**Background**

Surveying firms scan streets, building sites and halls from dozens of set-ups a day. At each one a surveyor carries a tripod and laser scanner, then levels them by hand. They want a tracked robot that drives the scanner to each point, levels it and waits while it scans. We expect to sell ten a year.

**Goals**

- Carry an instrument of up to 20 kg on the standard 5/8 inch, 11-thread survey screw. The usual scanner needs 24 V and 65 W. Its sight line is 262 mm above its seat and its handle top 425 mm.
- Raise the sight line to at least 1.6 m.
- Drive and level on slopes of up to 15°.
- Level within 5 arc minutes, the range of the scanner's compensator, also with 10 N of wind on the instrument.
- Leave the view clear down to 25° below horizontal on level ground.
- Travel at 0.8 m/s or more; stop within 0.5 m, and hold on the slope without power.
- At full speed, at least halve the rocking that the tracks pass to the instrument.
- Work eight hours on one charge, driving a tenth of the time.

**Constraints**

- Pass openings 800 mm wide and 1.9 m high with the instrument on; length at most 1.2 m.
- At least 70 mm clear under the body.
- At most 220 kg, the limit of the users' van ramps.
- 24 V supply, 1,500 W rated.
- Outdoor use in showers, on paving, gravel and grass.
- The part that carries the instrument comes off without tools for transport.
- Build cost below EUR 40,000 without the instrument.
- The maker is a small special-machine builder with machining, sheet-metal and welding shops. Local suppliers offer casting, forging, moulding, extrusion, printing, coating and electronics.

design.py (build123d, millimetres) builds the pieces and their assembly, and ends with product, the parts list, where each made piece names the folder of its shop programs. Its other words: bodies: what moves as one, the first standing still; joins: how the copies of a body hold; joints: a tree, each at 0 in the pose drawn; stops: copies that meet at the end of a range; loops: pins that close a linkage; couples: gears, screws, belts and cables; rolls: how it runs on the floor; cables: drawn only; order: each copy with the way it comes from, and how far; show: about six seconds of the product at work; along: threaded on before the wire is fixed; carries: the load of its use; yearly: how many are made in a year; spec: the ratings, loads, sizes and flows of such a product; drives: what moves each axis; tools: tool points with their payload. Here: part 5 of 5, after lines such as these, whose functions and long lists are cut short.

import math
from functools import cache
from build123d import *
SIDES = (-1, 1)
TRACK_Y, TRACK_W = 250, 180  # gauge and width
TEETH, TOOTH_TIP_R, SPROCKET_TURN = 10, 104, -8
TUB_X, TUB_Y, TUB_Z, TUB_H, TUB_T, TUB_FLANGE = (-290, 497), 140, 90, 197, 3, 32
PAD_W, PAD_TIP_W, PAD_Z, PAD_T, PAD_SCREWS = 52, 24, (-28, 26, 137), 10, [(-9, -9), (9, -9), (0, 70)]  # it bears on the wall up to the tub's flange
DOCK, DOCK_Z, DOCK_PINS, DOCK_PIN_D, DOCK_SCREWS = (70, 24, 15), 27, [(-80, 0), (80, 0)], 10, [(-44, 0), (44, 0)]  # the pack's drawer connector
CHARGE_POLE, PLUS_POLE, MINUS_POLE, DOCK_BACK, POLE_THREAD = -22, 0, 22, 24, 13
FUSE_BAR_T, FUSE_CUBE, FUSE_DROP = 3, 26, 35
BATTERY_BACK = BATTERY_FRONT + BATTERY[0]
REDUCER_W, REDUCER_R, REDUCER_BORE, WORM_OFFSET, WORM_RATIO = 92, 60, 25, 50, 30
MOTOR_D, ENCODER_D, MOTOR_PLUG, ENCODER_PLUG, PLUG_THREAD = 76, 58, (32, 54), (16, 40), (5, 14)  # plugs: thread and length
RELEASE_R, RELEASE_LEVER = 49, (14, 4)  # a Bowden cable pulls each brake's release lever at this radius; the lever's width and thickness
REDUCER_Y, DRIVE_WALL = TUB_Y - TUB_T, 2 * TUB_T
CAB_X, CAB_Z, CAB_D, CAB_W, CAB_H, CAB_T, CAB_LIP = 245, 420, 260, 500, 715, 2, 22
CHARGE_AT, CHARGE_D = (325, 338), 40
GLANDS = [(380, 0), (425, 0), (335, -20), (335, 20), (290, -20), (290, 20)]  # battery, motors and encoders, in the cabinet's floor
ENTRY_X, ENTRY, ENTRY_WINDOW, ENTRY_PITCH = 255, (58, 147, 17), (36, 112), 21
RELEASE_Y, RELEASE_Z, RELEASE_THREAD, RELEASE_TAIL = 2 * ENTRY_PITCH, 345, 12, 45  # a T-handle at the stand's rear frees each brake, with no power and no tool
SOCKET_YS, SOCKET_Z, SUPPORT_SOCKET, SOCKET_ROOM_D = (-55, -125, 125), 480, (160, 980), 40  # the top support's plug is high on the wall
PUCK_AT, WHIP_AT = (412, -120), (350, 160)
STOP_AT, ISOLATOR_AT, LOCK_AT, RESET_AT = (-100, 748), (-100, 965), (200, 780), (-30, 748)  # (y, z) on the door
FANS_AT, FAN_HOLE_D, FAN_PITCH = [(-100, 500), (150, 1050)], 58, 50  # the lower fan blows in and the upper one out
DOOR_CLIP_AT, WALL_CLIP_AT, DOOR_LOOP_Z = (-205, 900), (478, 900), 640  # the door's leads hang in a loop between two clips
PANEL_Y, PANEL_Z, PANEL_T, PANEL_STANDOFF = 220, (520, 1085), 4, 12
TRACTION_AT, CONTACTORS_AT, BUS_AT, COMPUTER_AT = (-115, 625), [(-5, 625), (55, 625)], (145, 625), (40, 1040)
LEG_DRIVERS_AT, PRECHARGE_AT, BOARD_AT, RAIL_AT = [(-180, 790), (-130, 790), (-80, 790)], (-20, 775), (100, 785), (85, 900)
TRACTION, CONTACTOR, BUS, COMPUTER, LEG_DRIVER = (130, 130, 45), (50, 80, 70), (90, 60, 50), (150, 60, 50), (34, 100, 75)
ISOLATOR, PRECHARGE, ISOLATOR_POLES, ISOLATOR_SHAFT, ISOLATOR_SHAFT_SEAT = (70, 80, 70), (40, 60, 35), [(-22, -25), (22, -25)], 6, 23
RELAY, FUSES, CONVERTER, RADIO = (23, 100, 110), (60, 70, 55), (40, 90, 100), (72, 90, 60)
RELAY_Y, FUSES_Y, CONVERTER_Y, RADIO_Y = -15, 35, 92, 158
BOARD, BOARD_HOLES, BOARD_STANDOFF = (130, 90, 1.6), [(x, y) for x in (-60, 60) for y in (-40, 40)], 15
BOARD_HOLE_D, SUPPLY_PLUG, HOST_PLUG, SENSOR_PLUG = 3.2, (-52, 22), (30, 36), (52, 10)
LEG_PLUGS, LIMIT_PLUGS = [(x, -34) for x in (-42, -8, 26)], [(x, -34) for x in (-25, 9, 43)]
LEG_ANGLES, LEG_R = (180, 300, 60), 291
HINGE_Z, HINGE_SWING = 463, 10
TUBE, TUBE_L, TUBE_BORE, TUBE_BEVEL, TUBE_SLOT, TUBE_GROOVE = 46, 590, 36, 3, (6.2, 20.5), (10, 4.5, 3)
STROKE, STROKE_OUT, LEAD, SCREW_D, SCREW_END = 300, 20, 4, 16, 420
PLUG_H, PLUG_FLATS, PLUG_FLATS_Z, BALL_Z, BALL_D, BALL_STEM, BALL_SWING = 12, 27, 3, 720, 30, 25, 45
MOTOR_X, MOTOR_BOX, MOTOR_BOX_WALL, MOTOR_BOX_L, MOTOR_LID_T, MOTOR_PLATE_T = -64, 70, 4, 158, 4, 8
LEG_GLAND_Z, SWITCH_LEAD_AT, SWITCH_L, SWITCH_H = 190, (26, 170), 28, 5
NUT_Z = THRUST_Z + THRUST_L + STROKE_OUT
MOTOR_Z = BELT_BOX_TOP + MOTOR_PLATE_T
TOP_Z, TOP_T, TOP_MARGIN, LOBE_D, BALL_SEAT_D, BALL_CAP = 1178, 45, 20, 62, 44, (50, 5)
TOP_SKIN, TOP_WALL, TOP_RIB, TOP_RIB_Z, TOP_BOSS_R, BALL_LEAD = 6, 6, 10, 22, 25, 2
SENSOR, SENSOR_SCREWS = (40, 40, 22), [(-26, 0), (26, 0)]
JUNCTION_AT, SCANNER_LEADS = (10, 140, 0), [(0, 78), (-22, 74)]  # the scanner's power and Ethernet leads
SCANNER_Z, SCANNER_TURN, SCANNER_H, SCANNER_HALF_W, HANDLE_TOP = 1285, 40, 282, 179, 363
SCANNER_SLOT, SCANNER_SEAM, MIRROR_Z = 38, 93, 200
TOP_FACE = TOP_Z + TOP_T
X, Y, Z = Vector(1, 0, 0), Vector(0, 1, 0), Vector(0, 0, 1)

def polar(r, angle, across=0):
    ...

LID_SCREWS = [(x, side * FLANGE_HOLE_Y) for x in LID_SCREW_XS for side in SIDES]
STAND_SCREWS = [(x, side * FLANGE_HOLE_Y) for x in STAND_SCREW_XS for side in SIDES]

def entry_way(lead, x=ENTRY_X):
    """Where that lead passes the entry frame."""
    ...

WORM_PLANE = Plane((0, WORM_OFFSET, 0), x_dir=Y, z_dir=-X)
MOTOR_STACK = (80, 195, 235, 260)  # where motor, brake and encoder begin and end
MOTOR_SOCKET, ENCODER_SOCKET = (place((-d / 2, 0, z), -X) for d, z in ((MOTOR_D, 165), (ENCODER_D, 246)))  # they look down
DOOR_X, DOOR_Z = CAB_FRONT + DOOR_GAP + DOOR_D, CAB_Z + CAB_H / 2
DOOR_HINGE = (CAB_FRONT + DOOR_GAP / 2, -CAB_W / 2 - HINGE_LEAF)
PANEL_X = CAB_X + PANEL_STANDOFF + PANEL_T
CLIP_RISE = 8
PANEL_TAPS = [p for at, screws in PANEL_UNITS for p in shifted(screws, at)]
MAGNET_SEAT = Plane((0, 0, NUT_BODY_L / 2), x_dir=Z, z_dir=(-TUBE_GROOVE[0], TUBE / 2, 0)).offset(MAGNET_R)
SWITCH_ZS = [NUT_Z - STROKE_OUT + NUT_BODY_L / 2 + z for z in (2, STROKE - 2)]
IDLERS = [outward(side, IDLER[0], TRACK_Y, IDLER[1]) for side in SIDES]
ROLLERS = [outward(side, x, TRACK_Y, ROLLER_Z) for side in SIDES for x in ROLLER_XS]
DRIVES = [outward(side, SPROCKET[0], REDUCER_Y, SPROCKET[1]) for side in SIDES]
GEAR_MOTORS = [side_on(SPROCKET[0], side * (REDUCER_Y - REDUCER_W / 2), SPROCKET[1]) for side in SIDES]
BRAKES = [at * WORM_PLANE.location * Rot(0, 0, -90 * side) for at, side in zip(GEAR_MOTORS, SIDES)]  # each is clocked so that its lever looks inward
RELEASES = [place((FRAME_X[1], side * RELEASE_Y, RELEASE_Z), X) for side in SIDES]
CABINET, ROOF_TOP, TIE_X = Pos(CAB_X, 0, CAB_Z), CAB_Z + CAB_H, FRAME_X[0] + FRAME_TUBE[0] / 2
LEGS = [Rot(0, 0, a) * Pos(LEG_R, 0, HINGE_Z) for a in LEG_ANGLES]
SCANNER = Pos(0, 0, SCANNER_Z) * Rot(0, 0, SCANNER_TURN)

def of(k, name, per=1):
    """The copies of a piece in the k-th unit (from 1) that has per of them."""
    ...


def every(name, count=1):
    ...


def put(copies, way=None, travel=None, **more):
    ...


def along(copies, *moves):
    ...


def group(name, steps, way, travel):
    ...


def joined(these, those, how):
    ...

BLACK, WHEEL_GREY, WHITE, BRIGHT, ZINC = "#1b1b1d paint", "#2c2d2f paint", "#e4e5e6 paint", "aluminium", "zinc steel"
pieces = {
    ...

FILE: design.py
    # Threads that have no lock nut and aren't turned by hand get threadlocker, the rod's ends and the pulley's nut too; it isn't listed as a join
    **{name: {"bought": size, "finish": ZINC} for size, names in {
        "CLINCH M4": ["Hinge clinch nut", "Knob clinch nut"], "CLINCH M5": ["Lid clinch nut"], "CLINCH M6": ["Tub clinch nut"], "STANDOFF M6x6": ["Front standoff", "Rear standoff"],
        "STANDOFF M3x15": ["Board standoff"], "STANDOFF M6x12": ["Panel standoff"], "ROD M16x180": ["Stud"], "ISO2338 6x20": ["Clevis dowel"], "ISO4026 M3x5": ["Pulley screw"], "ISO4026 M3x8": ["Switch screw"],
        "ISO4026 M6x16": ["Pin set screw"], "ISO7089 M10": ["Idler washer"], "ISO4032 M12": ["Tension nut"], "ISO4035 M8": ["Pulley nut"], "ISO4035 M16": ["Stud nut"],
        "ISO10511 M4": ["Fan nut", "Antenna plate nut"], "ISO7040 M6": ["Tie nut"], "ISO7040 M8": ["Cabinet nut"], "ISO7040 M12": ["Roller nut"],
        "ISO4017 M6x35": ["Tie bolt"], "ISO4017 M8x12": ["Fuse screw"], "ISO4017 M10x60": ["Damper bolt"], "ISO4017 M10x25": ["Idler bolt"], "ISO4017 M12x30": ["Sprocket bolt"], "ISO4017 M12x90": ["Tension bolt"],
        "ISO4762 M3x6": ["Board screw"], "ISO4762 M4x8": ["Battery socket screw"], "ISO4762 M4x12": ["Motor screw"], "ISO4762 M4x16": ["Tube cap screw"], "ISO4762 M4x30": ["Belt cover screw"], "ISO4762 M4x45": ["Fan screw"],
        "ISO4762 M4x50": ["Foot screw"], "ISO4762 M5x10": ["Main fuse screw"], "ISO4762 M5x20": ["Cable entry screw"],
        "ISO4762 M6x25": ["Clevis screw"], "ISO4762 M8x12": ["Outrigger screw"], "ISO4762 M8x55": ["Cabinet bolt"], "ISO4762 M10x35": ["Drive screw"],
        "ISO7380 M3x10": ["Motor box screw"], "ISO7380 M4x6": ["Rail screw"], "ISO7380 M4x8": ["Unit screw", "Latch screw", "Sensor screw"], "ISO7380 M4x10": ["Keeper screw"],
        "ISO7380 M5x10": ["Cam screw"], "ISO7380 M6x10": ["Hatch screw", "Drive hatch screw"],
        "ISO7380 M6x12": ["Back plate screw", "Pin screw"], "ISO7380 M6x16": ["Battery screw", "Lid screw", "Stand screw"],
        "ISO10642 M4x8": ["Hinge screw"], "ISO10642 M4x12": ["Door screw"], "ISO10642 M4x16": ["Knob screw"], "ISO10642 M6x20": ["Ball cap screw"],
        "ISO10642 M8x30": ["Crosshead screw"], "ISO10642 M10x35": ["Post screw"],
    }.items() for name in names},
}


def kit(k, **counts):
    return [copy for name, per in counts.items() for copy in of(k, name.replace("_", " "), per)]


def hinge(name, on, at, axis, **more):
    return {"name": name, "type": "hinge", "on": on, "moves": name, "at": list(at), "axis": list(axis), **more}


def on_leg(leg, x, y, z):
    return (leg * Pos(x, y, z)).position


bodies, joints, joins, couples, drives, stops, loops = {"chassis": []}, [], [], [], [], [], []
SCANNER_HEAD = kit(1, Scanner_frame=1, Scanner_display_cover=1, Scanner_battery_cover=1, Scanner_tongue=2, Scanner_knob=2, Scanner_display=1, Scanner_handle=1)

# Chassis: MAG fillet welds; the bores for the bearings are finished afterwards
flange_nuts, damper_nuts = every("Tub clinch nut", len(LID_SCREWS + STAND_SCREWS)), every("Damper nut", 4)
front_standoffs, rear_standoffs = every("Front standoff", 4), every("Rear standoff", 4)
joins += joined(kit(1, Tub_front=1, Tub_rear=1, Drive_doubler=2, Tub_tie=2, Battery_guide=2, Battery_stop=1) + damper_nuts, ["Tub-1"], "weld") + joined(flange_nuts, ["Tub-1"], "press")
joins += joined(front_standoffs, ["Tub front-1"], "press") + joined(rear_standoffs, ["Tub rear-1"], "press")
joins += joined(kit(1, Battery_gasket=1, Drive_gasket=1, Lid_gasket=1), kit(1, Tub_front=1, Tub_rear=1, Tub=1), "glue")
order = [put("Tub-1"), *[along((flange_nuts + damper_nuts)[j::2], -8 * Z, -side * 40 * Y, 40 * Z) for j, side in enumerate(SIDES)],
         put(every("Battery guide", 2), -X, 390), put("Battery stop-1", Z, 200), put(every("Tub tie", 2), Z, 10),
         *group("tub front", [put("Tub front-1"), put(front_standoffs, X, 15)], -X, 30), *group("tub rear", [put("Tub rear-1"), put(rear_standoffs, -X, 15)], X, 130),
         put("Drive doubler-1", -Y, 20), put("Drive doubler-2", Y, 20),
         put("Battery gasket-1", -X, 10), put("Drive gasket-1", X, 10),
         *[along(copies, 45 * X, 200 * Z) for copies in ("Battery socket-1", every("Battery socket screw", 2))]]


def wheel_bearings(k, wheel, housing, out, seals):
    """The joins and steps that put two bearings, their axle and their seals in a housing. Each bearing is pressed by its tight ring, while the other slides."""
    clips, outers, inners = (of(k, f"{wheel} {name}", 2) for name in ("circlip", "bearing outer", "bearing inner"))
    axle, lips, tracks = of(k, f"{wheel} axle"), of(seals, "Wheel seal", 2), of(seals, "Seal track", 2)
    joins.extend(joined(lips, [housing], "press") + (joined(inners, axle, "press") if wheel == "Roller" else joined(outers, [housing], "press")))
    return [put(clips[0], out, 35), put(clips[1], -out, 35), *group(f"{wheel} axle {k}", [put(axle), put([outers[1], inners[1]], -out, 70)], -out, 130), put([outers[0], inners[0]], out, 70),
            *[put(copies[j], way, 55) for copies in (lips, tracks) for j, way in enumerate((out, -out))]]


def roller_wheel(j, way):
    return [put(f"Roller {piece}-{j}", way, travel) for piece, travel in (("wheel", 45), ("washer", 20), ("nut", 18))] + group(
        f"hub cap {j}", [put(f"Hub cap-{j}"), put(f"Hub cap ring-{j}", -way, 8)], way, 12)


for k, at in enumerate(ROLLERS, 1):
    bodies[f"roller {k}"] = kit(k, Roller_axle=1, Roller_bearing_inner=2, Seal_track=2, Roller_wheel=2, Roller_washer=2, Roller_nut=2, Hub_cap=2, Hub_cap_ring=2)
    joints.append(hinge(f"roller {k}", "chassis", at.position, -Y))
    joins += joined(of(k, "Hub cap ring", 2) * 2, kit(k, Hub_cap=2, Roller_wheel=2), "press")

for k, side in enumerate(SIDES, 1):
    out, name, pair = side * Y, ("near", "far")[k - 1], (2 * k - 1, 2 * k)
    idler, sprocket, rotor = f"{name} idler", f"{name} sprocket", f"{name} motor"
    bodies[idler] = kit(k, Idler_disc=1, Idler_hub=1, Idler_circlip=2, Idler_bearing_outer=2) + of(len(ROLLERS) + k, "Wheel seal", 2)
    bodies[sprocket] = kit(k, Drive_shaft=1, Drive_bearing_inner=2, Reducer_key=1, Sprocket_key=1, Seal_sleeve=1, Sprocket=1, End_washer=1, Sprocket_bolt=1, Worm_wheel=1)
    bodies[rotor] = of(k, "Track motor rotor")
    joints += [hinge(idler, "chassis", IDLERS[k - 1].position, -Y), hinge(sprocket, "chassis", DRIVES[k - 1].position, -Y),
               hinge(rotor, "chassis", (GEAR_MOTORS[k - 1] * WORM_PLANE.location).position, X)]
    couples += [{"follows": rotor, "drive": sprocket, "ratio": WORM_RATIO, "between": kit(k, Track_motor_rotor=1, Worm_wheel=1), "unit": True},
                {"follows": idler, "drive": sprocket, "between": kit(k, Idler_disc=1, Sprocket=1), "belt": f"Track-{k}"},
                *[{"follows": f"roller {j}", "drive": sprocket, "between": [f"Roller wheel-{2 * j - 1}", f"Sprocket-{k}"], "belt": f"Track-{k}"} for j in pair]]
    # 600 W at 3,000 rpm is 1.9 N m; 30:1 at 72% gives 41 N m and 1 m/s. The duty is short moves between scans (S3, 10%); the driver derates on the motor's thermistor
    # The brake has light springs, because a harder stop pitches the tower over the rear rollers; through the worm it still holds the robot on its steepest slope of 20 degrees
    drives.append({"joint": sprocket, "by": kit(k, Track_motor_stator=1, Track_motor_rotor=1), "rated": 40, "peak": 80, "speed": 600, "brake": True})
    outers, inners, sliders = of(k, "Drive bearing outer", 2), of(k, "Drive bearing inner", 2), of(k, "Slider", 2)
    cheeks, lips, key_way = kit(k, Fork_cheek=1, Fork_cheek_mirrored=1), of(k, "Fork lip", 2), X.rotate(Axis.Y, -SPROCKET_TURN)
    # The outriggers are welded first, all round, and the front seam is dressed flush with the beam's end. The fork plate then lies flat on both tubes, and one bead runs round the two
    joins += joined(kit(k, Outrigger=2, Roller_housing=2, Fork_plate=1), of(k, "Track beam"), "weld") + joined([f"Outrigger-{pair[0]}", *cheeks, *lips], of(k, "Fork plate"), "weld")
    joins += [[lip, cheek, "weld"] for lip in lips for cheek in cheeks]
    joins += joined(kit(k, Outrigger_pad=2, Idler_disc=1), kit(k, Outrigger=2, Idler_hub=1), "weld")
    joins += joined(inners, of(k, "Drive shaft"), "press") + joined(of(k, "Shaft seal"), of(k, "Drive housing"), "press")
    order += group(f"{name} track frame", [
        put(of(k, "Track beam")), put(of(k, "Roller housing", 2), out, 80), put(of(k, "Outrigger", 2), -out, 30), put(of(k, "Outrigger pad", 2), -out, 30),
        put(of(k, "Fork plate"), -X, 30), put(cheeks, -X, 30), put(lips[0], Z, 10), put(lips[1], -Z, 10),
        *group(idler, [put(of(k, "Idler hub")), put(of(k, "Idler disc"), out, 40), *wheel_bearings(k, "Idler", f"Idler hub-{k}", out, len(ROLLERS) + k),
                       put(sliders[0], out, 30), put(of(k, "Crosshead"), X, 30), put(sliders[1], -out, 30),
                       *[put(of(j, "Crosshead screw", 2), way, 32) for j, way in zip(pair, (out, -out))]], -X, 200),
        put(of(k, "Idler shim", 2), -X, 50), *[put(f"Idler {piece}-{j}", way, 28) for j, way in zip(pair, (out, -out)) for piece in ("washer", "bolt")],
        *group(f"{name} tensioner", [put(of(k, "Tension bolt")), put(of(k, "Tension nut"), -X, 80)], X, 65),
        *[step for j in pair for step in wheel_bearings(j, "Roller", f"Roller housing-{j}", out, j) + roller_wheel(2 * j, -out)]], out, 50)
    order += [along(of(k, "Outrigger screw", 2 * len(PAD_SCREWS)), -60 * out, 200 * Z),
              along(kit(k, Reducer_case=1, Worm_wheel=1, Track_motor_rotor=1, Track_motor_stator=1, Track_brake=1, Track_encoder=1), -36 * out, 170 * Z)]
    order += [along(kit(k, Motor_plug=1, Encoder_plug=1), -12 * Z, -(REDUCER_Y - REDUCER_W / 2) * out, 160 * Z)]
    order += group(f"{name} drive", [put(of(k, "Drive housing")), put([outers[1], inners[1]], -out, 80), put(of(k, "Drive circlip"), -out, 60),
                                     *group(f"{name} shaft", [put(of(k, "Drive shaft")), put([outers[0], inners[0]], -out, 110)], -out, 130),
                                     put(of(k, "Shaft seal"), out, 45), put(of(k, "Seal sleeve"), out, 55), put(kit(k, Reducer_key=1, Sprocket_key=1), key_way, 20)], out, 200)
    order += [put(of(k, "Drive screw", 4), out, 35), put(of(k, "Sprocket"), out, 90), put(of(k, "End washer"), out, 20), put(of(k, "Sprocket bolt"), out, 35),
              *[step for j in pair for step in roller_wheel(2 * j - 1, out)],
              put(of(k, "Track"), in_place="wound")]  # it is levered on while the idler is drawn back, and then tensioned

joins += joined(every("Damper cap", 4), ["Carrier plate-1"], "press") + joined(every("Lid clinch nut", 4), ["Tub lid-1"], "press")
order += [put(kit(1, Lid_gasket=1, Lid_spacer=2), Z, 10),
          *group("lid", [put("Tub lid-1"), put(every("Lid clinch nut", 4), -Z, 10)], Z, 40), put("Cable entry-1", Z, 20), put(every("Cable entry screw", 4), Z, 25),
          put(every("Lid screw", len(LID_SCREWS)), Z, 20), put(kit(1, Damper=4, Damper_sleeve=4), Z, 10), put("Carrier plate-1", Z, 30),
          put(every("Rebound ring", 4), Z, 30), put(every("Snubbing washer", 4), Z, 10), put(every("Damper bolt", 4), Z, 70), put(every("Damper cap", 4), Z, 10),
          put("Stud-1", Z, 40), put("Stud nut-1", Z, 160), put("Stud sleeve-1", Z, 160),
          put(every("Keeper", 3), Z, 20), put(every("Keeper screw", 6), Z, 20)]

# Base: TIG welds under the deck
skirts = [*every("Skirt", 3), *every("Corner plate", 2), "Nose-1"]
joins += joined(skirts, ["Deck-1"], "weld") + joined(["Centre boss-1", *every("Clevis dowel", 6)], ["Deck-1"], "press")
order += group("base", [put("Deck-1"), *[put(copy, -Z, 30) for copy in skirts], put("Centre boss-1", Z, 30), put(every("Base post", 3), -Z, 80), put(every("Post screw", 3), Z, 40),
                        put(every("Clevis dowel", 6), Z, 30), put(every("Clevis", 3), Z, 20), put(every("Clevis screw", 12), -Z, 70)], Z, 170)
order.append(put("Handwheel-1", Z, 50))

for k, leg in enumerate(LEGS, 1):
    out, across = Vector(polar(1, LEG_ANGLES[k - 1])), Vector(polar(1, LEG_ANGLES[k - 1] + 90))
    foot, rod, screw, rotor = f"foot {k}", f"leg {k}", f"screw {k}", f"leg motor {k}"
    outers, inners = of(k, "Thrust bearing outer", 2), of(k, "Thrust bearing inner", 2)
    foot_outers, foot_inners, bush_rings, nut_rings = (of(k, name, 2) for name in ("Foot bearing outer", "Foot bearing inner", "Bush ring", "Nut ring"))
    bodies[foot] = kit(k, Leg_foot=1, Foot_bearing_outer=2, Foot_screw=4, Belt_cover=1, Belt_housing=1, Belt_cover_screw=4, Thrust_housing=1, Thrust_bearing_outer=2, Leg_belt=1,
                       Motor_plate=1, Leg_motor_stator=1, Motor_screw=4, Motor_box=1, Motor_lid=1, Motor_box_screw=2, Leg_gland=1, Leg_grommet=1, Leg_tube=1, Limit_switch=2, Switch_screw=2,
                       Guide_bush=1, Bush_ring=2, Tube_cap=1, Tube_cap_screw=4, Wiper=1)
    bodies[rod] = kit(k, Lead_nut=1, Nut_ring=2, Guide_ring=1, Guide_key=1, Switch_magnet=1, Rod=1, Stop_sleeve=1, Rod_plug=1, Ball_stud=1)
    bodies[screw], bodies[rotor] = kit(k, Lead_screw=1, Thrust_bearing_inner=2, Screw_pulley=1, Pulley_nut=1), kit(k, Leg_motor_rotor=1, Motor_pulley=1, Pulley_screw=1)
    joints += [hinge(foot, "chassis", leg.position, across, range=[-HINGE_SWING, HINGE_SWING]),
               {"name": rod, "type": "slide", "on": foot, "moves": rod, "at": list(on_leg(leg, 0, 0, NUT_Z)), "axis": list(Z), "range": [-STROKE_OUT, STROKE - STROKE_OUT]},
               hinge(screw, foot, leg.position, Z), hinge(rotor, foot, on_leg(leg, MOTOR_X, 0, 0), Z)]
    if k > 1:
        loops.append({"between": [rod, "support"], "type": "ball", "at": list(on_leg(leg, 0, 0, BALL_Z)), "axis": list(Z)})
    stops += [{"joint": rod, "at": -STROKE_OUT, "between": kit(k, Lead_nut=1, Thrust_housing=1)},
              {"joint": rod, "at": STROKE - STROKE_OUT, "between": kit(k, Stop_sleeve=1, Guide_bush=1)}]
    couples += [{"follows": screw, "drive": rod, "ratio": -360 / LEAD, "between": kit(k, Lead_screw=1, Lead_nut=1), "unit": True},
                {"follows": rotor, "drive": screw, "between": kit(k, Motor_pulley=1, Screw_pulley=1), "belt": f"Leg belt-{k}"}]
    # 0.55 N m at 600 rpm, 2:1, and a 4 mm lead at 33% give 570 N at 20 mm/s, less 40 N in the guides; the screw locks itself. At the peak the belt pulls 130 N of its 180.
    # The controller homes the legs together and keeps them within 200 of each other, short of the 263 at which a ball joint reaches its 45 degrees
    drives.append({"joint": rod, "by": kit(k, Leg_motor_stator=1, Leg_motor_rotor=1), "rated": 500, "peak": 1000, "speed": 20})
    joins += joined(outers, of(k, "Thrust housing"), "press") + joined(inners, of(k, "Lead screw"), "press") + joined(foot_outers, of(k, "Leg foot"), "press")
    joins += joined(bush_rings, of(k, "Guide bush"), "press") + joined(nut_rings, of(k, "Lead nut"), "press")
    joins += [[*kit(k, Leg_grommet=1, Motor_box=1), "press"], [*kit(k, Wiper=1, Tube_cap=1), "press"], [*kit(k, Motor_lid=1, Motor_box=1), "weld"],
              [*kit(k, Stop_sleeve=1, Rod=1), "glue"], [*kit(k, Switch_magnet=1, Lead_nut=1), "glue"]]
    order += [put(of(k, "Latch"), out, 30), put(of(k, "Latch screw", 2), out, 30)]
    order += group(f"actuator {k}", [
        put(kit(k, Lead_screw=1, Lead_nut=1)), put(of(k, "Thrust housing"), -Z, 45), put([outers[1], inners[1]], -Z, 40), put([outers[0], inners[0]], -Z, 30),
        put(nut_rings[0], Z, 320), put(nut_rings[1], Z, 320), put(of(k, "Guide ring"), Z, 320), put(of(k, "Rod"), Z, 310), put(of(k, "Stop sleeve"), Z, 580), put(of(k, "Guide key"), out, 10),
        put(of(k, "Switch magnet"), MAGNET_SEAT.z_dir.rotate(Axis.Z, LEG_ANGLES[k - 1]), 10), put(of(k, "Leg tube"), Z, 640),
        put(of(k, "Limit switch", 2), Z, 580), put(of(k, "Switch screw", 2), across, 12),
        *group(f"guide {k}", [put(of(k, "Guide bush")), put(bush_rings[1], -Z, 20), put(bush_rings[0], -Z, 10)], Z, 70),
        put(of(k, "Tube cap"), Z, 50), put(of(k, "Tube cap screw", 4), Z, 25), put(of(k, "Wiper"), Z, 45), put(of(k, "Rod plug"), Z, 20),
        put(kit(k, Ball_stud=1, Ball_socket=1), Z, 25), put(of(k, "Belt housing"), -Z, 25), put(of(k, "Screw pulley"), -Z, 25), put(of(k, "Pulley nut"), -Z, 10),
        *group(f"stepper {k}", [put(of(k, "Motor plate")), put(kit(k, Leg_motor_stator=1, Leg_motor_rotor=1), Z, 30), put(of(k, "Motor screw", 4), Z, 90),
                                put(of(k, "Motor pulley"), -Z, 25), put(of(k, "Pulley screw"), out, 10)], Z, 20),
        put(of(k, "Leg belt"), in_place="wound"),  # it is looped over the pulleys while the motor is slid inward
        put(of(k, "Belt cover"), -Z, 10), put(of(k, "Belt cover screw", 4), -Z, 35),
        *group(f"foot block {k}", [put(of(k, "Leg foot")), put([foot_outers[0], foot_inners[0]], -across, 15), put(of(k, "Pin spacer"), across, 60),
                                   put([foot_outers[1], foot_inners[1]], across, 15), *[put(of(k, "Foot seal", 2)[j], side * across, 5) for j, side in enumerate(SIDES)]], -Z, 10),
        put(of(k, "Foot screw", 4), -Z, 80),
        *group(f"motor box {k}", [put(of(k, "Motor box")), put(of(k, "Motor lid"), Z, 10), put(of(k, "Leg gland"), -out, 15), put(of(k, "Leg grommet"), out, 10)], Z, 115),
        put(of(k, "Motor box screw", 2)[0], -across, 15), put(of(k, "Motor box screw", 2)[1], across, 15)], Z, 50)
    order += [put(of(k, "Hinge pin"), across, 115), put(of(k, "Pin sleeve"), -across, 25),
              *[put(of(k, piece, 2)[j], side * across, 15) for j, side in enumerate(SIDES) for piece in ("Pin washer", "Pin screw")], put(of(k, "Pin set screw", 2), -out, 25)]

sensors = kit(1, Coarse_inclinometer=2, Fine_inclinometer=2, Junction_box=1)
bodies["support"] = sensors + kit(1, Top_support=1, Support_grommet=2, Ball_socket=3, Ball_cap=3, Ball_cap_screw=3, Sensor_screw=10, Instrument_screw=1, Instrument_circlip=1,
                                  Tribrach_plate=1, Tribrach_body=1, Scanner_base=1)
joins += joined(every("Support grommet", 2), ["Top support-1"], "press")
bodies["pan"], bodies["mirror"] = SCANNER_HEAD, ["Scanner mirror-1"]
joints += [{"name": "support", "type": "ball", "on": "leg 1", "moves": "support", "at": list(on_leg(LEGS[0], 0, 0, BALL_Z)), "axis": list(Z), "range": [-BALL_SWING, BALL_SWING]},
           hinge("pan", "support", SCANNER.position, Z), hinge("mirror", "pan", (0, 0, SCANNER_Z + MIRROR_Z), Vector(polar(1, SCANNER_TURN + 90)))]
drives += [{"joint": "pan", "by": ["Scanner base-1", "Scanner frame-1"], "rated": 2, "peak": 4, "speed": 60},
           {"joint": "mirror", "by": ["Scanner frame-1", "Scanner mirror-1"], "rated": 0.2, "peak": 0.4, "speed": 18000}]
order += group("support", [put("Top support-1"), put(every("Support grommet", 2), Z, 15), put(sensors, -Z, 45), put(every("Sensor screw", 10), -Z, 45),
                           put("Instrument screw-1", -Z, 60), put("Instrument circlip-1", Z, 30)], Z, 50)
order += [put(every("Ball cap", 3), Z, 10), put(every("Ball cap screw", 3), Z, 25)]

# Stand and cabinet
stand_sides, crosses, frame_sides, posts = ["Socket side-1", "Stand side-1"], every("Frame cross", 2), every("Frame side", 2), every("Frame post", 2)
joins += [[a, b, "weld"] for a in stand_sides for b in every("Stand end", 2) + crosses] + [[a, b, "weld"] for a in crosses for b in frame_sides]
joins += joined(posts, frame_sides, "weld") + joined(posts, ["Frame tie-1"], "weld")
joins += joined(every("Frame plug", 4), frame_sides * 2, "press") + joined(every("Post plug", 2), posts, "press")
order += [{"group": "stand", "steps": [
    put(stand_sides[0]), put("Stand end-1", -X, 20), put("Stand end-2", X, 30), put(stand_sides[1], Y, 40), put(crosses, Z, 20),
    put(frame_sides[0], -Y, 20), put(frame_sides[1], Y, 20), put(posts, Z, 20), put("Frame tie-1", X, 40),
    put(of(1, "Frame plug", 2), -X, 15), put(of(2, "Frame plug", 2), X, 15), put(every("Post plug", 2), Z, 15),
    put(every("Cabinet sleeve", 4), -Z, 42), put(every("Tie sleeve", 2), -X, 30), put("Charge socket-1", -Y, 30), put("Charge socket nut-1", Y, 30),
    put(every("Brake release", 2), X, 50), put(every("Release nut", 2), -X, 50)]}, along("@stand", 35 * Z, 320 * X)]
order.append(put(every("Stand screw", len(STAND_SCREWS)), Z, 140))

rail_units = ["Safety relay-1", "Fuse terminals-1", "Scanner supply-1", "Radio receiver-1"]
joins += joined(["Cabinet floor-1", "Cabinet roof-1"], ["Cabinet shell-1"], "weld") + joined(["Door gasket-1", "Cable clip-2"], ["Cabinet shell-1"], "glue")
joins += [["Cable clip-1", "Door-1", "glue"], ["Isolator shaft-1", "Isolator-1", "press"]] + joined(every("Knob clinch nut", 2), ["Door-1"], "press")
joins += joined(kit(1, Panel_standoff=4, Hinge_clinch_nut=4), ["Cabinet shell-1"], "press") + joined(of(2, "Hinge clinch nut", 4), ["Door-1"], "press")
joins += joined(every("Roof stud", 2), ["Cabinet roof-1"], "weld")  # they are shot on before the coat
joins += joined(every("Board standoff", 4), ["Back plate-1"], "press") + joined(rail_units, ["Rail-1"], "snap")
order += [{"group": "cabinet", "steps": [
    put("Cabinet shell-1"), put("Cabinet floor-1", -Z, 30), put("Cabinet roof-1", Z, 30), put(every("Roof stud", 2), Z, 10), put(every("Panel standoff", 4), -X, 20),
    put(every("Hinge clinch nut", 4), Y, 20), put(every("Floor gland", 6), -Z, 20), put(every("Gland nut", 6), Z, 20), put(every("Cable socket", 4), -X, 20),
    put(every("Socket nut", 4), X, 20), put("Antenna plate-1", Z, 15), put(every("Antenna plate washer", 2), Z, 15), put(every("Antenna plate nut", 2), Z, 15),
    put(every("Antenna ring", 2), Z, 10), put(["Satellite antenna-1", "Whip antenna-1"], Z, 20),
    put(every("Antenna nut", 2), -Z, 20), put("Door gasket-1", X, 10), along("Cable clip-2", 30 * Y, 50 * X)]}, along("@cabinet", 35 * Z, 300 * X)]
order += [*[along(every("Cabinet bolt", 4)[j::2], 90 * Z, -side * 40 * Y, 260 * X) for j, side in enumerate(SIDES)],
          put(every("Cabinet nut", 4), -Z, 20), put(every("Tie bolt", 2), -X, 38), put(every("Tie nut", 2), X, 20)]
order += group("back plate", [
    put("Back plate-1"), put(every("Board standoff", 4), -X, 20),
    put(kit(1, Traction_driver=1, Isolator=1, Contactor=2, Precharge_module=1, Distribution_block=1, Navigation_computer=1, Leg_driver=3, Rail=1), X, 20),
    put(kit(1, Unit_screw=len(PANEL_TAPS), Rail_screw=2), X, 80), put("Control fuse-1", X, 10), put("Fuse screw-1", X, 30),
    put(rail_units, X, 20), put("Levelling board-1", X, 20), put(every("Board screw", 4), X, 20)], X, 260)
order.append(put(every("Back plate screw", 4), X, 260))

bodies["door"] = kit(1, Door=1, Hinge_door_leaf=2, Stop_button=1, Stop_contacts=1, Reset_button=1, Reset_contacts=1, Isolator_knob=1, Knob_screw=2, Knob_clinch_nut=2,
                     Cable_clip=1, Lock_housing=1, Lock_nut=1, Fan_grille=2, Fan=2, Fan_screw=8, Fan_nut=8)
bodies["door"] += every("Door screw", 4) + of(2, "Hinge clinch nut", 4)
bodies["lock"] = kit(1, Lock_spindle=1, Lock_cam=1, Cam_screw=1)
joints += [hinge("door", "chassis", (*DOOR_HINGE, DOOR_Z), -Z, range=[0, 180], after={"lock": 90}),
           hinge("lock", "door", (DOOR_X, *LOCK_AT), -X, range=[0, 90], holds_by=["Lock cam-1", "Cabinet shell-1"])]
order += [{"group": "door", "steps": [
    put("Door-1"), put(of(2, "Hinge clinch nut", 4), Y, 20), put(kit(1, Knob_clinch_nut=2, Cable_clip=1), -X, 30),
    put(["Stop button-1", "Reset button-1"], X, 20), put(["Stop contacts-1", "Reset contacts-1"], -X, 20),
    put(["Lock housing-1", "Lock spindle-1"], X, 40), put("Lock nut-1", -X, 40), put("Lock cam-1", -X, 10), put("Cam screw-1", -X, 15),
    put(every("Fan grille", 2), X, 10), put(every("Fan", 2), -X, 10), put(every("Fan screw", 8), X, 50), put(every("Fan nut", 8), -X, 12)]}, along("@door", -12 * Y, 90 * X)]
order += [put(kit(k, Hinge_fixed_leaf=1, Hinge_door_leaf=1), -Y, 20) for k in (1, 2)] + [put(kit(1, Hinge_screw=4, Door_screw=4), -Y, 20)]
order += [put("Isolator shaft-1", X, 260), put("Isolator knob-1", X, 20), put(every("Knob screw", 2), X, 20)]
order += [along(every("Cable plug", 3), -15 * X, 300 * Z, -220 * X, 500 * Y), along("Cable plug-4", -235 * X, 500 * Y)]

# The battery goes in last, as a drawer: it runs between its guides, and plugs in as its pins enter the stop
order += group("drawer", [put("Battery-1"), put("Battery hatch-1", -X, 10), put("Battery handle-1", -X, 10), put(every("Battery screw", 6), -X, 20)], -X, 440)
joins.append(["Hatch plug-1", "Battery hatch-1", "press"])
order += [put(every("Hatch screw", 4), -X, 20), put("Main fuse-1", -X, 35), put(every("Main fuse screw", 2), -X, 35), put("Hatch plug-1", -X, 10)]
order += [put("Drive hatch-1", X, 20), put(every("Drive hatch screw", 4), X, 20)]
order += [put(kit(1, Tribrach_plate=1, Tribrach_body=1, Scanner_base=1, Scanner_mirror=1) + SCANNER_HEAD, Z, 30)]


def route(d, finish, *stops, bend=3.2):
    """A cable through corners, each rounded to bend diameters. A name among them changes the body."""
    body, corners, through = "chassis", [], []
    for stop in stops:
        if isinstance(stop, str):
            body = stop
        else:
            corners.append((body, Vector(stop)))
    ways = [(b[1] - a[1]).normalized() for a, b in zip(corners, corners[1:])]
    for (body, p), a, b in zip(corners, ways[:1] + ways, ways + ways[-1:]):
        cut = bend * d * math.tan(math.radians(a.get_angle(b)) / 2)
        through += [[body, list(p - a * cut), list(a)], [body, list(p + b * cut), list(b)]] if cut > 0.1 else [[body, list(p), list(a)]]
    return {"d": d, "finish": finish, "through": through}


def bridge(d, finish, a, b, x=None, z=None):
    """A wire between two units on the back plate, by way of a lane in front of them (x), or above or below (z)."""
    return route(d, finish, a, *[(x or p[0], p[1], z or p[2]) for p in (a, b)], b)


def through_lid(lead, low, high):
    """Two corners, under and over that lead's way in the entry frame."""
    return [(*entry_way(lead), z) for z in (low, high)]


def terminal(at, size, face, across=0, other=0):
    """A point on a unit's "top", "foot" or "front"."""
    y, z = at
    if face == "front":
        return PANEL_X + size[2], y + across, z + other
    return PANEL_X + 25 + other, y + across, z + size[1] / 2 * (1 if face == "top" else -1)


def support_socket(across, up):
    return CAB_X + 14, SUPPORT_SOCKET[0] + across, SUPPORT_SOCKET[1] + up


def door_loop(beside, door_z, wall_z):
    """A lead's way down through the door's clip, round a free loop and up through the wall's. The loop is 570 long, and the open door takes 170 of it."""
    door, wall = (DOOR_X - CAB_T - CLIP_RISE, DOOR_CLIP_AT[0] + beside), (WALL_CLIP_AT[0] - beside, CAB_T + CLIP_RISE - CAB_W / 2)
    return (*door, door_z), (*door, DOOR_CLIP_AT[1] - 10), "chassis", (*door, DOOR_LOOP_Z - 4 * beside), (*wall, DOOR_LOOP_Z - 4 * beside), (*wall, wall_z)


def board_plug(x, y):
    return PANEL_X + BOARD_STANDOFF - PANEL_T + BOARD[2], BOARD_AT[0] + x, BOARD_AT[1] + y


# Rails, all from the 25.6 V 80 Ah battery, through the 125 A fuse in its front, its drawer socket and the isolator on the back plate:
#   drives, 24 V 120 A peak, behind two contactors in series: traction driver (2 x 60 A, 25 mm2) and three leg drivers (5 A each, 1.5 mm2)
#   control, 24 V 10 A, from the 10 A fuse on the isolator's outlet (1.5 mm2) through the fuse terminals: safety relay, radio, computer, levelling board, fans, scanner supply
#   scanner, 24 V 4 A isolated, from the scanner supply; logic, 5 V 0.5 A, made on the levelling board
# Track motors: traction driver, 3 x 6 mm2 to the motor's plug; brake (24 V 0.6 A), its release switch, encoder and thermistor: one screened cable a side to the encoder's plug.
#   A Bowden cable runs from each brake to its T-handle; while one is pulled, the release switch keeps the traction driver off
# In the tub all leads rise in front of the motors and run back high up to the entry frame, so that the lane between the gear cases stays free for an arm
# Leg motors, their encoders and limit switches: one hybrid cable a leg to a keyed plug. From its socket one branch takes motor and encoder to the leg driver,
#   and one takes the switches to the levelling board, which also reads each driver's ready output and the leg's position from its encoder output
# Support: the hanging cable and the junction box carry the scanner's power, its Ethernet to the computer, and the inclinometers' RS-485 to the levelling board
# Antennas: each lead hangs in a drip loop, clear of the back plate's units
# Charging: from the socket on the stand to the drawer socket's charging poles. The 10 mm leads and the control rail's feed and return are single cores; every other cable carries its return
# Stop button and radio stop: two channels of the safety relay. It drops both contactors, takes safe torque off and the brakes' supply from the traction driver, so that the
#   brakes close even while the motors generate, and tells the computer, which cancels its commands; the lead screws hold. It closes again only on the reset button, and only
#   if both mirror contacts are shut: first one contactor, then, once the precharge module has charged the drivers through its resistor, the other
# Slope interlock: the computer takes the chassis's tilt from the coarse inclinometers and the leg encoders; it backs down slopes over 10 degrees at 0.25 m/s, and refuses those over 20
PLUS, MINUS, SIGNAL, HYBRID, CONTROL = "red rubber", "black rubber", "#3a3d40 rubber", "#c9cac6 rubber", "blue rubber"
relay, fuses, converter, radio = ((y, RAIL_AT[1]) for y in (RELAY_Y, FUSES_Y, CONVERTER_Y, RADIO_Y))
first, second = CONTACTORS_AT
pole_x, pole_z, socket_x, plug_x = BATTERY_BACK + TUB_T + DOCK_BACK, TUB_Z + TUB_T + DOCK_Z, CAB_X + 14, CAB_X - 48
plug_end = lambda k, socket, plug: tuple((GEAR_MOTORS[k] * WORM_PLANE.location * socket * Pos(0, 0, plug[1])).position)
inlet, outlet = (terminal(ISOLATOR_AT, ISOLATOR, "front", *pole) for pole in ISOLATOR_POLES)
fuse_y, fuse_z = outlet[1] + FUSE_CUBE / 2, outlet[2] + FUSE_DROP
cables = [
    route(10, PLUS, (pole_x, PLUS_POLE, pole_z), (160, PLUS_POLE, pole_z), (160, 0, 256), *through_lid("plus", 256, 356), (*GLANDS[0], 356), (*GLANDS[0], 470),
          (452, inlet[1], 470), (452, *inlet[1:]), inlet),
    route(10, PLUS, (outlet[0] + 8, *outlet[1:]), (436, *outlet[1:]), (436, first[0], first[1] + 30), terminal(first, CONTACTOR, "front", 0, 30)),
    bridge(10, PLUS, terminal(first, CONTACTOR, "front", -5, -30), terminal(second, CONTACTOR, "front", 5, -30), x=372),
    route(10, MINUS, (pole_x, MINUS_POLE, pole_z), (175, MINUS_POLE, pole_z), (175, 0, 243), *through_lid("minus", 243, 342), (*GLANDS[1], 342), (*GLANDS[1], 505),
          (GLANDS[1][0], 170, 505), (287, 170, 505), terminal(BUS_AT, BUS, "foot", 25)),
    route(8, MINUS, (pole_x, CHARGE_POLE, pole_z), (153, CHARGE_POLE, pole_z), (153, entry_way("charge")[1], 263), *through_lid("charge", 263, CHARGE_AT[1]),
          (CHARGE_AT[0], -80, CHARGE_AT[1]), (CHARGE_AT[0], 25 - TUB_Y, CHARGE_AT[1])),
    bridge(10, PLUS, terminal(second, CONTACTOR, "top"), terminal(BUS_AT, BUS, "top", -25), z=703),
    *[bridge(10, finish, terminal(BUS_AT, BUS, "front", 20, z), terminal(TRACTION_AT, TRACTION, "front", 0, z), x=348) for finish, z in ((PLUS, 13), (MINUS, -13))],
    *[route(12, MINUS, end, (*end[:2], 105), (187, side * 40, 105), (187, side * ENTRY_PITCH, 247), *through_lid(("motor", side), 247, 343), (*GLANDS[2 + k], 356), (*GLANDS[2 + k], 516),
            (287, y, 516), terminal(TRACTION_AT, TRACTION, "foot", y - TRACTION_AT[0]))
      for k, (side, y) in enumerate(zip(SIDES, (-125, -85))) for end in [plug_end(k, MOTOR_SOCKET, MOTOR_PLUG)]],
    *[route(7, SIGNAL, end, (*end[:2], 152), (138, side * 45, 152), (138, side * ENTRY_PITCH, 265), *through_lid(("encoder", side), 265, 362), (*GLANDS[4 + k], 366), (*GLANDS[4 + k], z),
            (x, y, z), (x, y, TRACTION_AT[1] - TRACTION[1] / 2))
      for k, (side, x, y, z) in enumerate(((-1, 287, -165, 458), (1, 275, -58, 530))) for end in [plug_end(k, ENCODER_SOCKET, ENCODER_PLUG)]],
    *[route(5, MINUS, lug, *through_lid(("release", side), lug.Z, RELEASE_Z), (handle * Pos(0, 0, -RELEASE_TAIL)).position, bend=7)
      for side, brake, handle in zip(SIDES, BRAKES, RELEASES) for lug in [(brake * Pos(RELEASE_R, 0, MOTOR_STACK[1])).position]],
    route(4, CONTROL, (345, fuse_y, fuse_z), (345, FUSES_Y - 22, fuse_z), (345, FUSES_Y - 22, RAIL_AT[1] + 8), terminal(fuses, FUSES, "front", -22, 8)),
    bridge(4, CONTROL, terminal(BUS_AT, BUS, "front", -20, 26), terminal(fuses, FUSES, "front", 20, -10), x=400),
    bridge(4, CONTROL, terminal(relay, RELAY, "front", -6, -18), terminal(first, CONTACTOR, "front", -16), x=408),
    route(4, CONTROL, terminal(relay, RELAY, "foot", 0, -5), terminal(PRECHARGE_AT, PRECHARGE, "top", RELAY_Y - PRECHARGE_AT[0], -5)),
    bridge(5, CONTROL, terminal(PRECHARGE_AT, PRECHARGE, "front", 15, -20), terminal(second, CONTACTOR, "front"), x=392),
    bridge(4, CONTROL, terminal(relay, RELAY, "front", -6, -6), terminal(TRACTION_AT, TRACTION, "front", 24, 50), x=418),
    route(3, CONTROL, terminal(relay, RELAY, "top", -5, 12), terminal(COMPUTER_AT, COMPUTER, "foot", RELAY_Y - 5 - COMPUTER_AT[0], 12)),
    *[bridge(3, CONTROL, terminal(fuses, FUSES, "top", y, x), terminal(at, size, "top", to, x), z=968)
      for at, size, y, to, x in ((relay, RELAY, -20, 3, 0), (converter, CONVERTER, 20, 0, 0), (radio, RADIO, 10, -25, 8))],
    route(3, CONTROL, terminal(fuses, FUSES, "top", 0, -8), terminal(COMPUTER_AT, COMPUTER, "foot", FUSES_Y - COMPUTER_AT[0], -8)),
    bridge(3, CONTROL, terminal(fuses, FUSES, "front", 5, -10), board_plug(*SUPPLY_PLUG), x=335),
    bridge(3, CONTROL, terminal(radio, RADIO, "foot", 0, 20), terminal(relay, RELAY, "foot", 0, 20), z=835),
    bridge(5, SIGNAL, terminal(COMPUTER_AT, COMPUTER, "front", -69), terminal(TRACTION_AT, TRACTION, "front", 39, 50), x=426),
    bridge(4, SIGNAL, terminal(COMPUTER_AT, COMPUTER, "front", 44), board_plug(*HOST_PLUG), x=372),
    bridge(4, SIGNAL, terminal(COMPUTER_AT, COMPUTER, "front", 56), terminal(radio, RADIO, "front", -15), x=345),

    route(4, CONTROL, "door", (505, RESET_AT[0] - 17, RESET_AT[1]), (505, STOP_AT[0] + 17, STOP_AT[1])),
    route(5, CONTROL, "door", (515, STOP_AT[0], STOP_AT[1] + 21), (515, STOP_AT[0], 810), (525, -165, 880), (525, -165, 945), *door_loop(3, 945, 935), (WALL_CLIP_AT[0] - 3, RELAY_Y, RAIL_AT[1] + 18),
          terminal(relay, RELAY, "front", 0, 18)),
    route(5, SIGNAL, "door", (525, FANS_AT[1][0] - 30, FANS_AT[1][1]), *door_loop(-3, FANS_AT[1][1], 950), (WALL_CLIP_AT[0] + 3, FUSES_Y, 950), terminal(fuses, FUSES, "front", 0, 10)),
    route(5, SIGNAL, "door", (525, FANS_AT[1][0], FANS_AT[1][1] - 30), (525, FANS_AT[1][0], FANS_AT[0][1]), (525, FANS_AT[0][0] + 30, FANS_AT[0][1])),
    route(4, MINUS, (*PUCK_AT, ROOF_TOP - 12), (*PUCK_AT, 1040), (286, -10, 1110), terminal(COMPUTER_AT, COMPUTER, "top", -50)),
    route(4, MINUS, (*WHIP_AT, ROOF_TOP - 12), (*WHIP_AT, 1100), (WHIP_AT[0], 220, 1080), (WHIP_AT[0], 220, 780), (286, 185, 820), terminal(radio, RADIO, "foot", 27)),
    bridge(5, SIGNAL, support_socket(-4, 0), terminal(converter, CONVERTER, "front"), x=383),
    bridge(4, SIGNAL, support_socket(3, -4), board_plug(*SENSOR_PLUG), x=335),
    bridge(5, SIGNAL, support_socket(3, 4), terminal(COMPUTER_AT, COMPUTER, "front", 69, 10), x=330),
]
for k, (leg, driver, y) in enumerate(zip(LEGS, LEG_DRIVERS_AT[1::-1] + LEG_DRIVERS_AT[2:], SOCKET_YS)):
    foot, box, lead_y, lead_z = f"foot {k + 1}", MOTOR_X - MOTOR_BOX / 2, *SWITCH_LEAD_AT
    here = lambda *p: on_leg(leg, *p)
    deck = [[(-75, -55, 445), (120, -55, 445), (165, y, SOCKET_Z)], [(50, -87, 462), (130, y, SOCKET_Z)], [(50, 87, 462), (130, y, SOCKET_Z)]][k]
    cables += [
        route(8, HYBRID, foot, here(MOTOR_X, 0, MOTOR_Z + 98), here(MOTOR_X, 0, LEG_GLAND_Z), here(box - 55, 0, LEG_GLAND_Z), "chassis", *deck, (plug_x, y, SOCKET_Z)),
        *[route(2, SIGNAL, foot, here(-TUBE_GROOVE[0], lead_y, z + way * SWITCH_L / 2), here(-TUBE_GROOVE[0], lead_y, lead_z - 1.2 * way), here(MOTOR_X + 10, lead_y, lead_z - 1.2 * way),
                here(MOTOR_X + 10, 5 + 2 * way, lead_z - 1.2 * way), here(MOTOR_X + 10, 5 + 2 * way, MOTOR_Z + 98)) for z, way in zip(SWITCH_ZS, (1, -1))],
        bridge(6, HYBRID, (socket_x, y - 3, SOCKET_Z), terminal(driver, LEG_DRIVER, "front", 0, -25), x=(366, 366, 444)[k]),
        bridge(3, SIGNAL, (socket_x, y + 4, SOCKET_Z), board_plug(*LIMIT_PLUGS[k]), x=(384, 412, 384)[k]),
        bridge(4, PLUS, terminal(BUS_AT, BUS, "top", 10 + 10 * k, 8 * k - 8), terminal(driver, LEG_DRIVER, "foot", 0, 8 * k - 8), z=722),
        bridge(4, SIGNAL, board_plug(*LEG_PLUGS[k]), terminal(driver, LEG_DRIVER, "front", 0, 10 * k + 10), x=350 + 5 * k),
    ]
SENSOR_LEAD_Z, (jx, jy, _) = TOP_Z + 19.5, JUNCTION_AT
cables += [
    route(7, SIGNAL, "support", (jx, jy, TOP_FACE - TOP_SKIN - SENSOR[2]), (jx, jy, 1160), (-22, jy, 1050), "chassis", (-65, jy, 980), (-70, jy, 900), (-48, 145, 838), (-10, 150, 814), (34, 150, 834),
          (160, *SUPPORT_SOCKET), (plug_x, *SUPPORT_SOCKET)),
    *[route(5, SIGNAL, "support", (jx - 12 * k, jy - 20, SENSOR_LEAD_Z), (x, y, SENSOR_LEAD_Z - 3), (x, y, SCANNER_Z - 6), (0.69 * x, 0.69 * y, SCANNER_Z - 6)) for k, (x, y) in enumerate(SCANNER_LEADS)],
    *[route(4, SIGNAL, "support", *[(x, y, SENSOR_LEAD_Z) for x, y in way]) for way in (
        [(40, -50), (40, -30), (75, -30), (75, jy + 8), (jx + 20, jy + 8)], [(50, 90), (50, jy - 10), (jx + 20, jy - 10)],
        [(-85, -16), (-85, -3), (-42, -3), (-42, jy - 10), (jx - 20, jy - 10)], [(-65, 36), (-50, 36), (-50, jy + 5), (jx - 20, jy + 5)])],
]

product = {
    "name": "Tracked self-levelling laser scanner survey robot",
    "yearly": 10,
    "pieces": pieces,
    "bodies": bodies,
    "joins": joins,
    "joints": joints,
    "stops": stops,
    "loops": loops,
    "couples": couples,
    "drives": drives,
    "tools": [{"on": "Top support-1", "at": [0, 0, TOP_FACE], "payload_kg": 20}],
    "carries": [{"on": ["Top support-1"], "newtons": 200}],
    "rolls": {"along": [-1, 0, 0], "wheels": [["near sprocket", "Sprocket-1"], ["far sprocket", "Sprocket-2"]]},
    "cables": cables,
    "order": order,
    "show": [
        {"move": {"roll": 600}, "seconds": 1.5},
        {"move": {"leg 1": 180, "leg 2": 180, "leg 3": 180}, "seconds": 1.5},
        {"move": {"leg 1": 240, "leg 2": 160, "leg 3": 120}, "seconds": 1},
        {"move": {"leg 1": 180, "leg 2": 180, "leg 3": 180}, "seconds": 1},
        {"move": {"pan": 360, "mirror": 2880}, "seconds": 2.5, "steady": True},
        {"move": {"leg 1": 0, "leg 2": 0, "leg 3": 0}, "seconds": 1.5},
    ],
    "spec": {"grams": 165000, "volts": 24, "watts": 1500, "size": [None, 2 * TRACK_Y + TRACK_W, SCANNER_Z + HANDLE_TOP]},
}
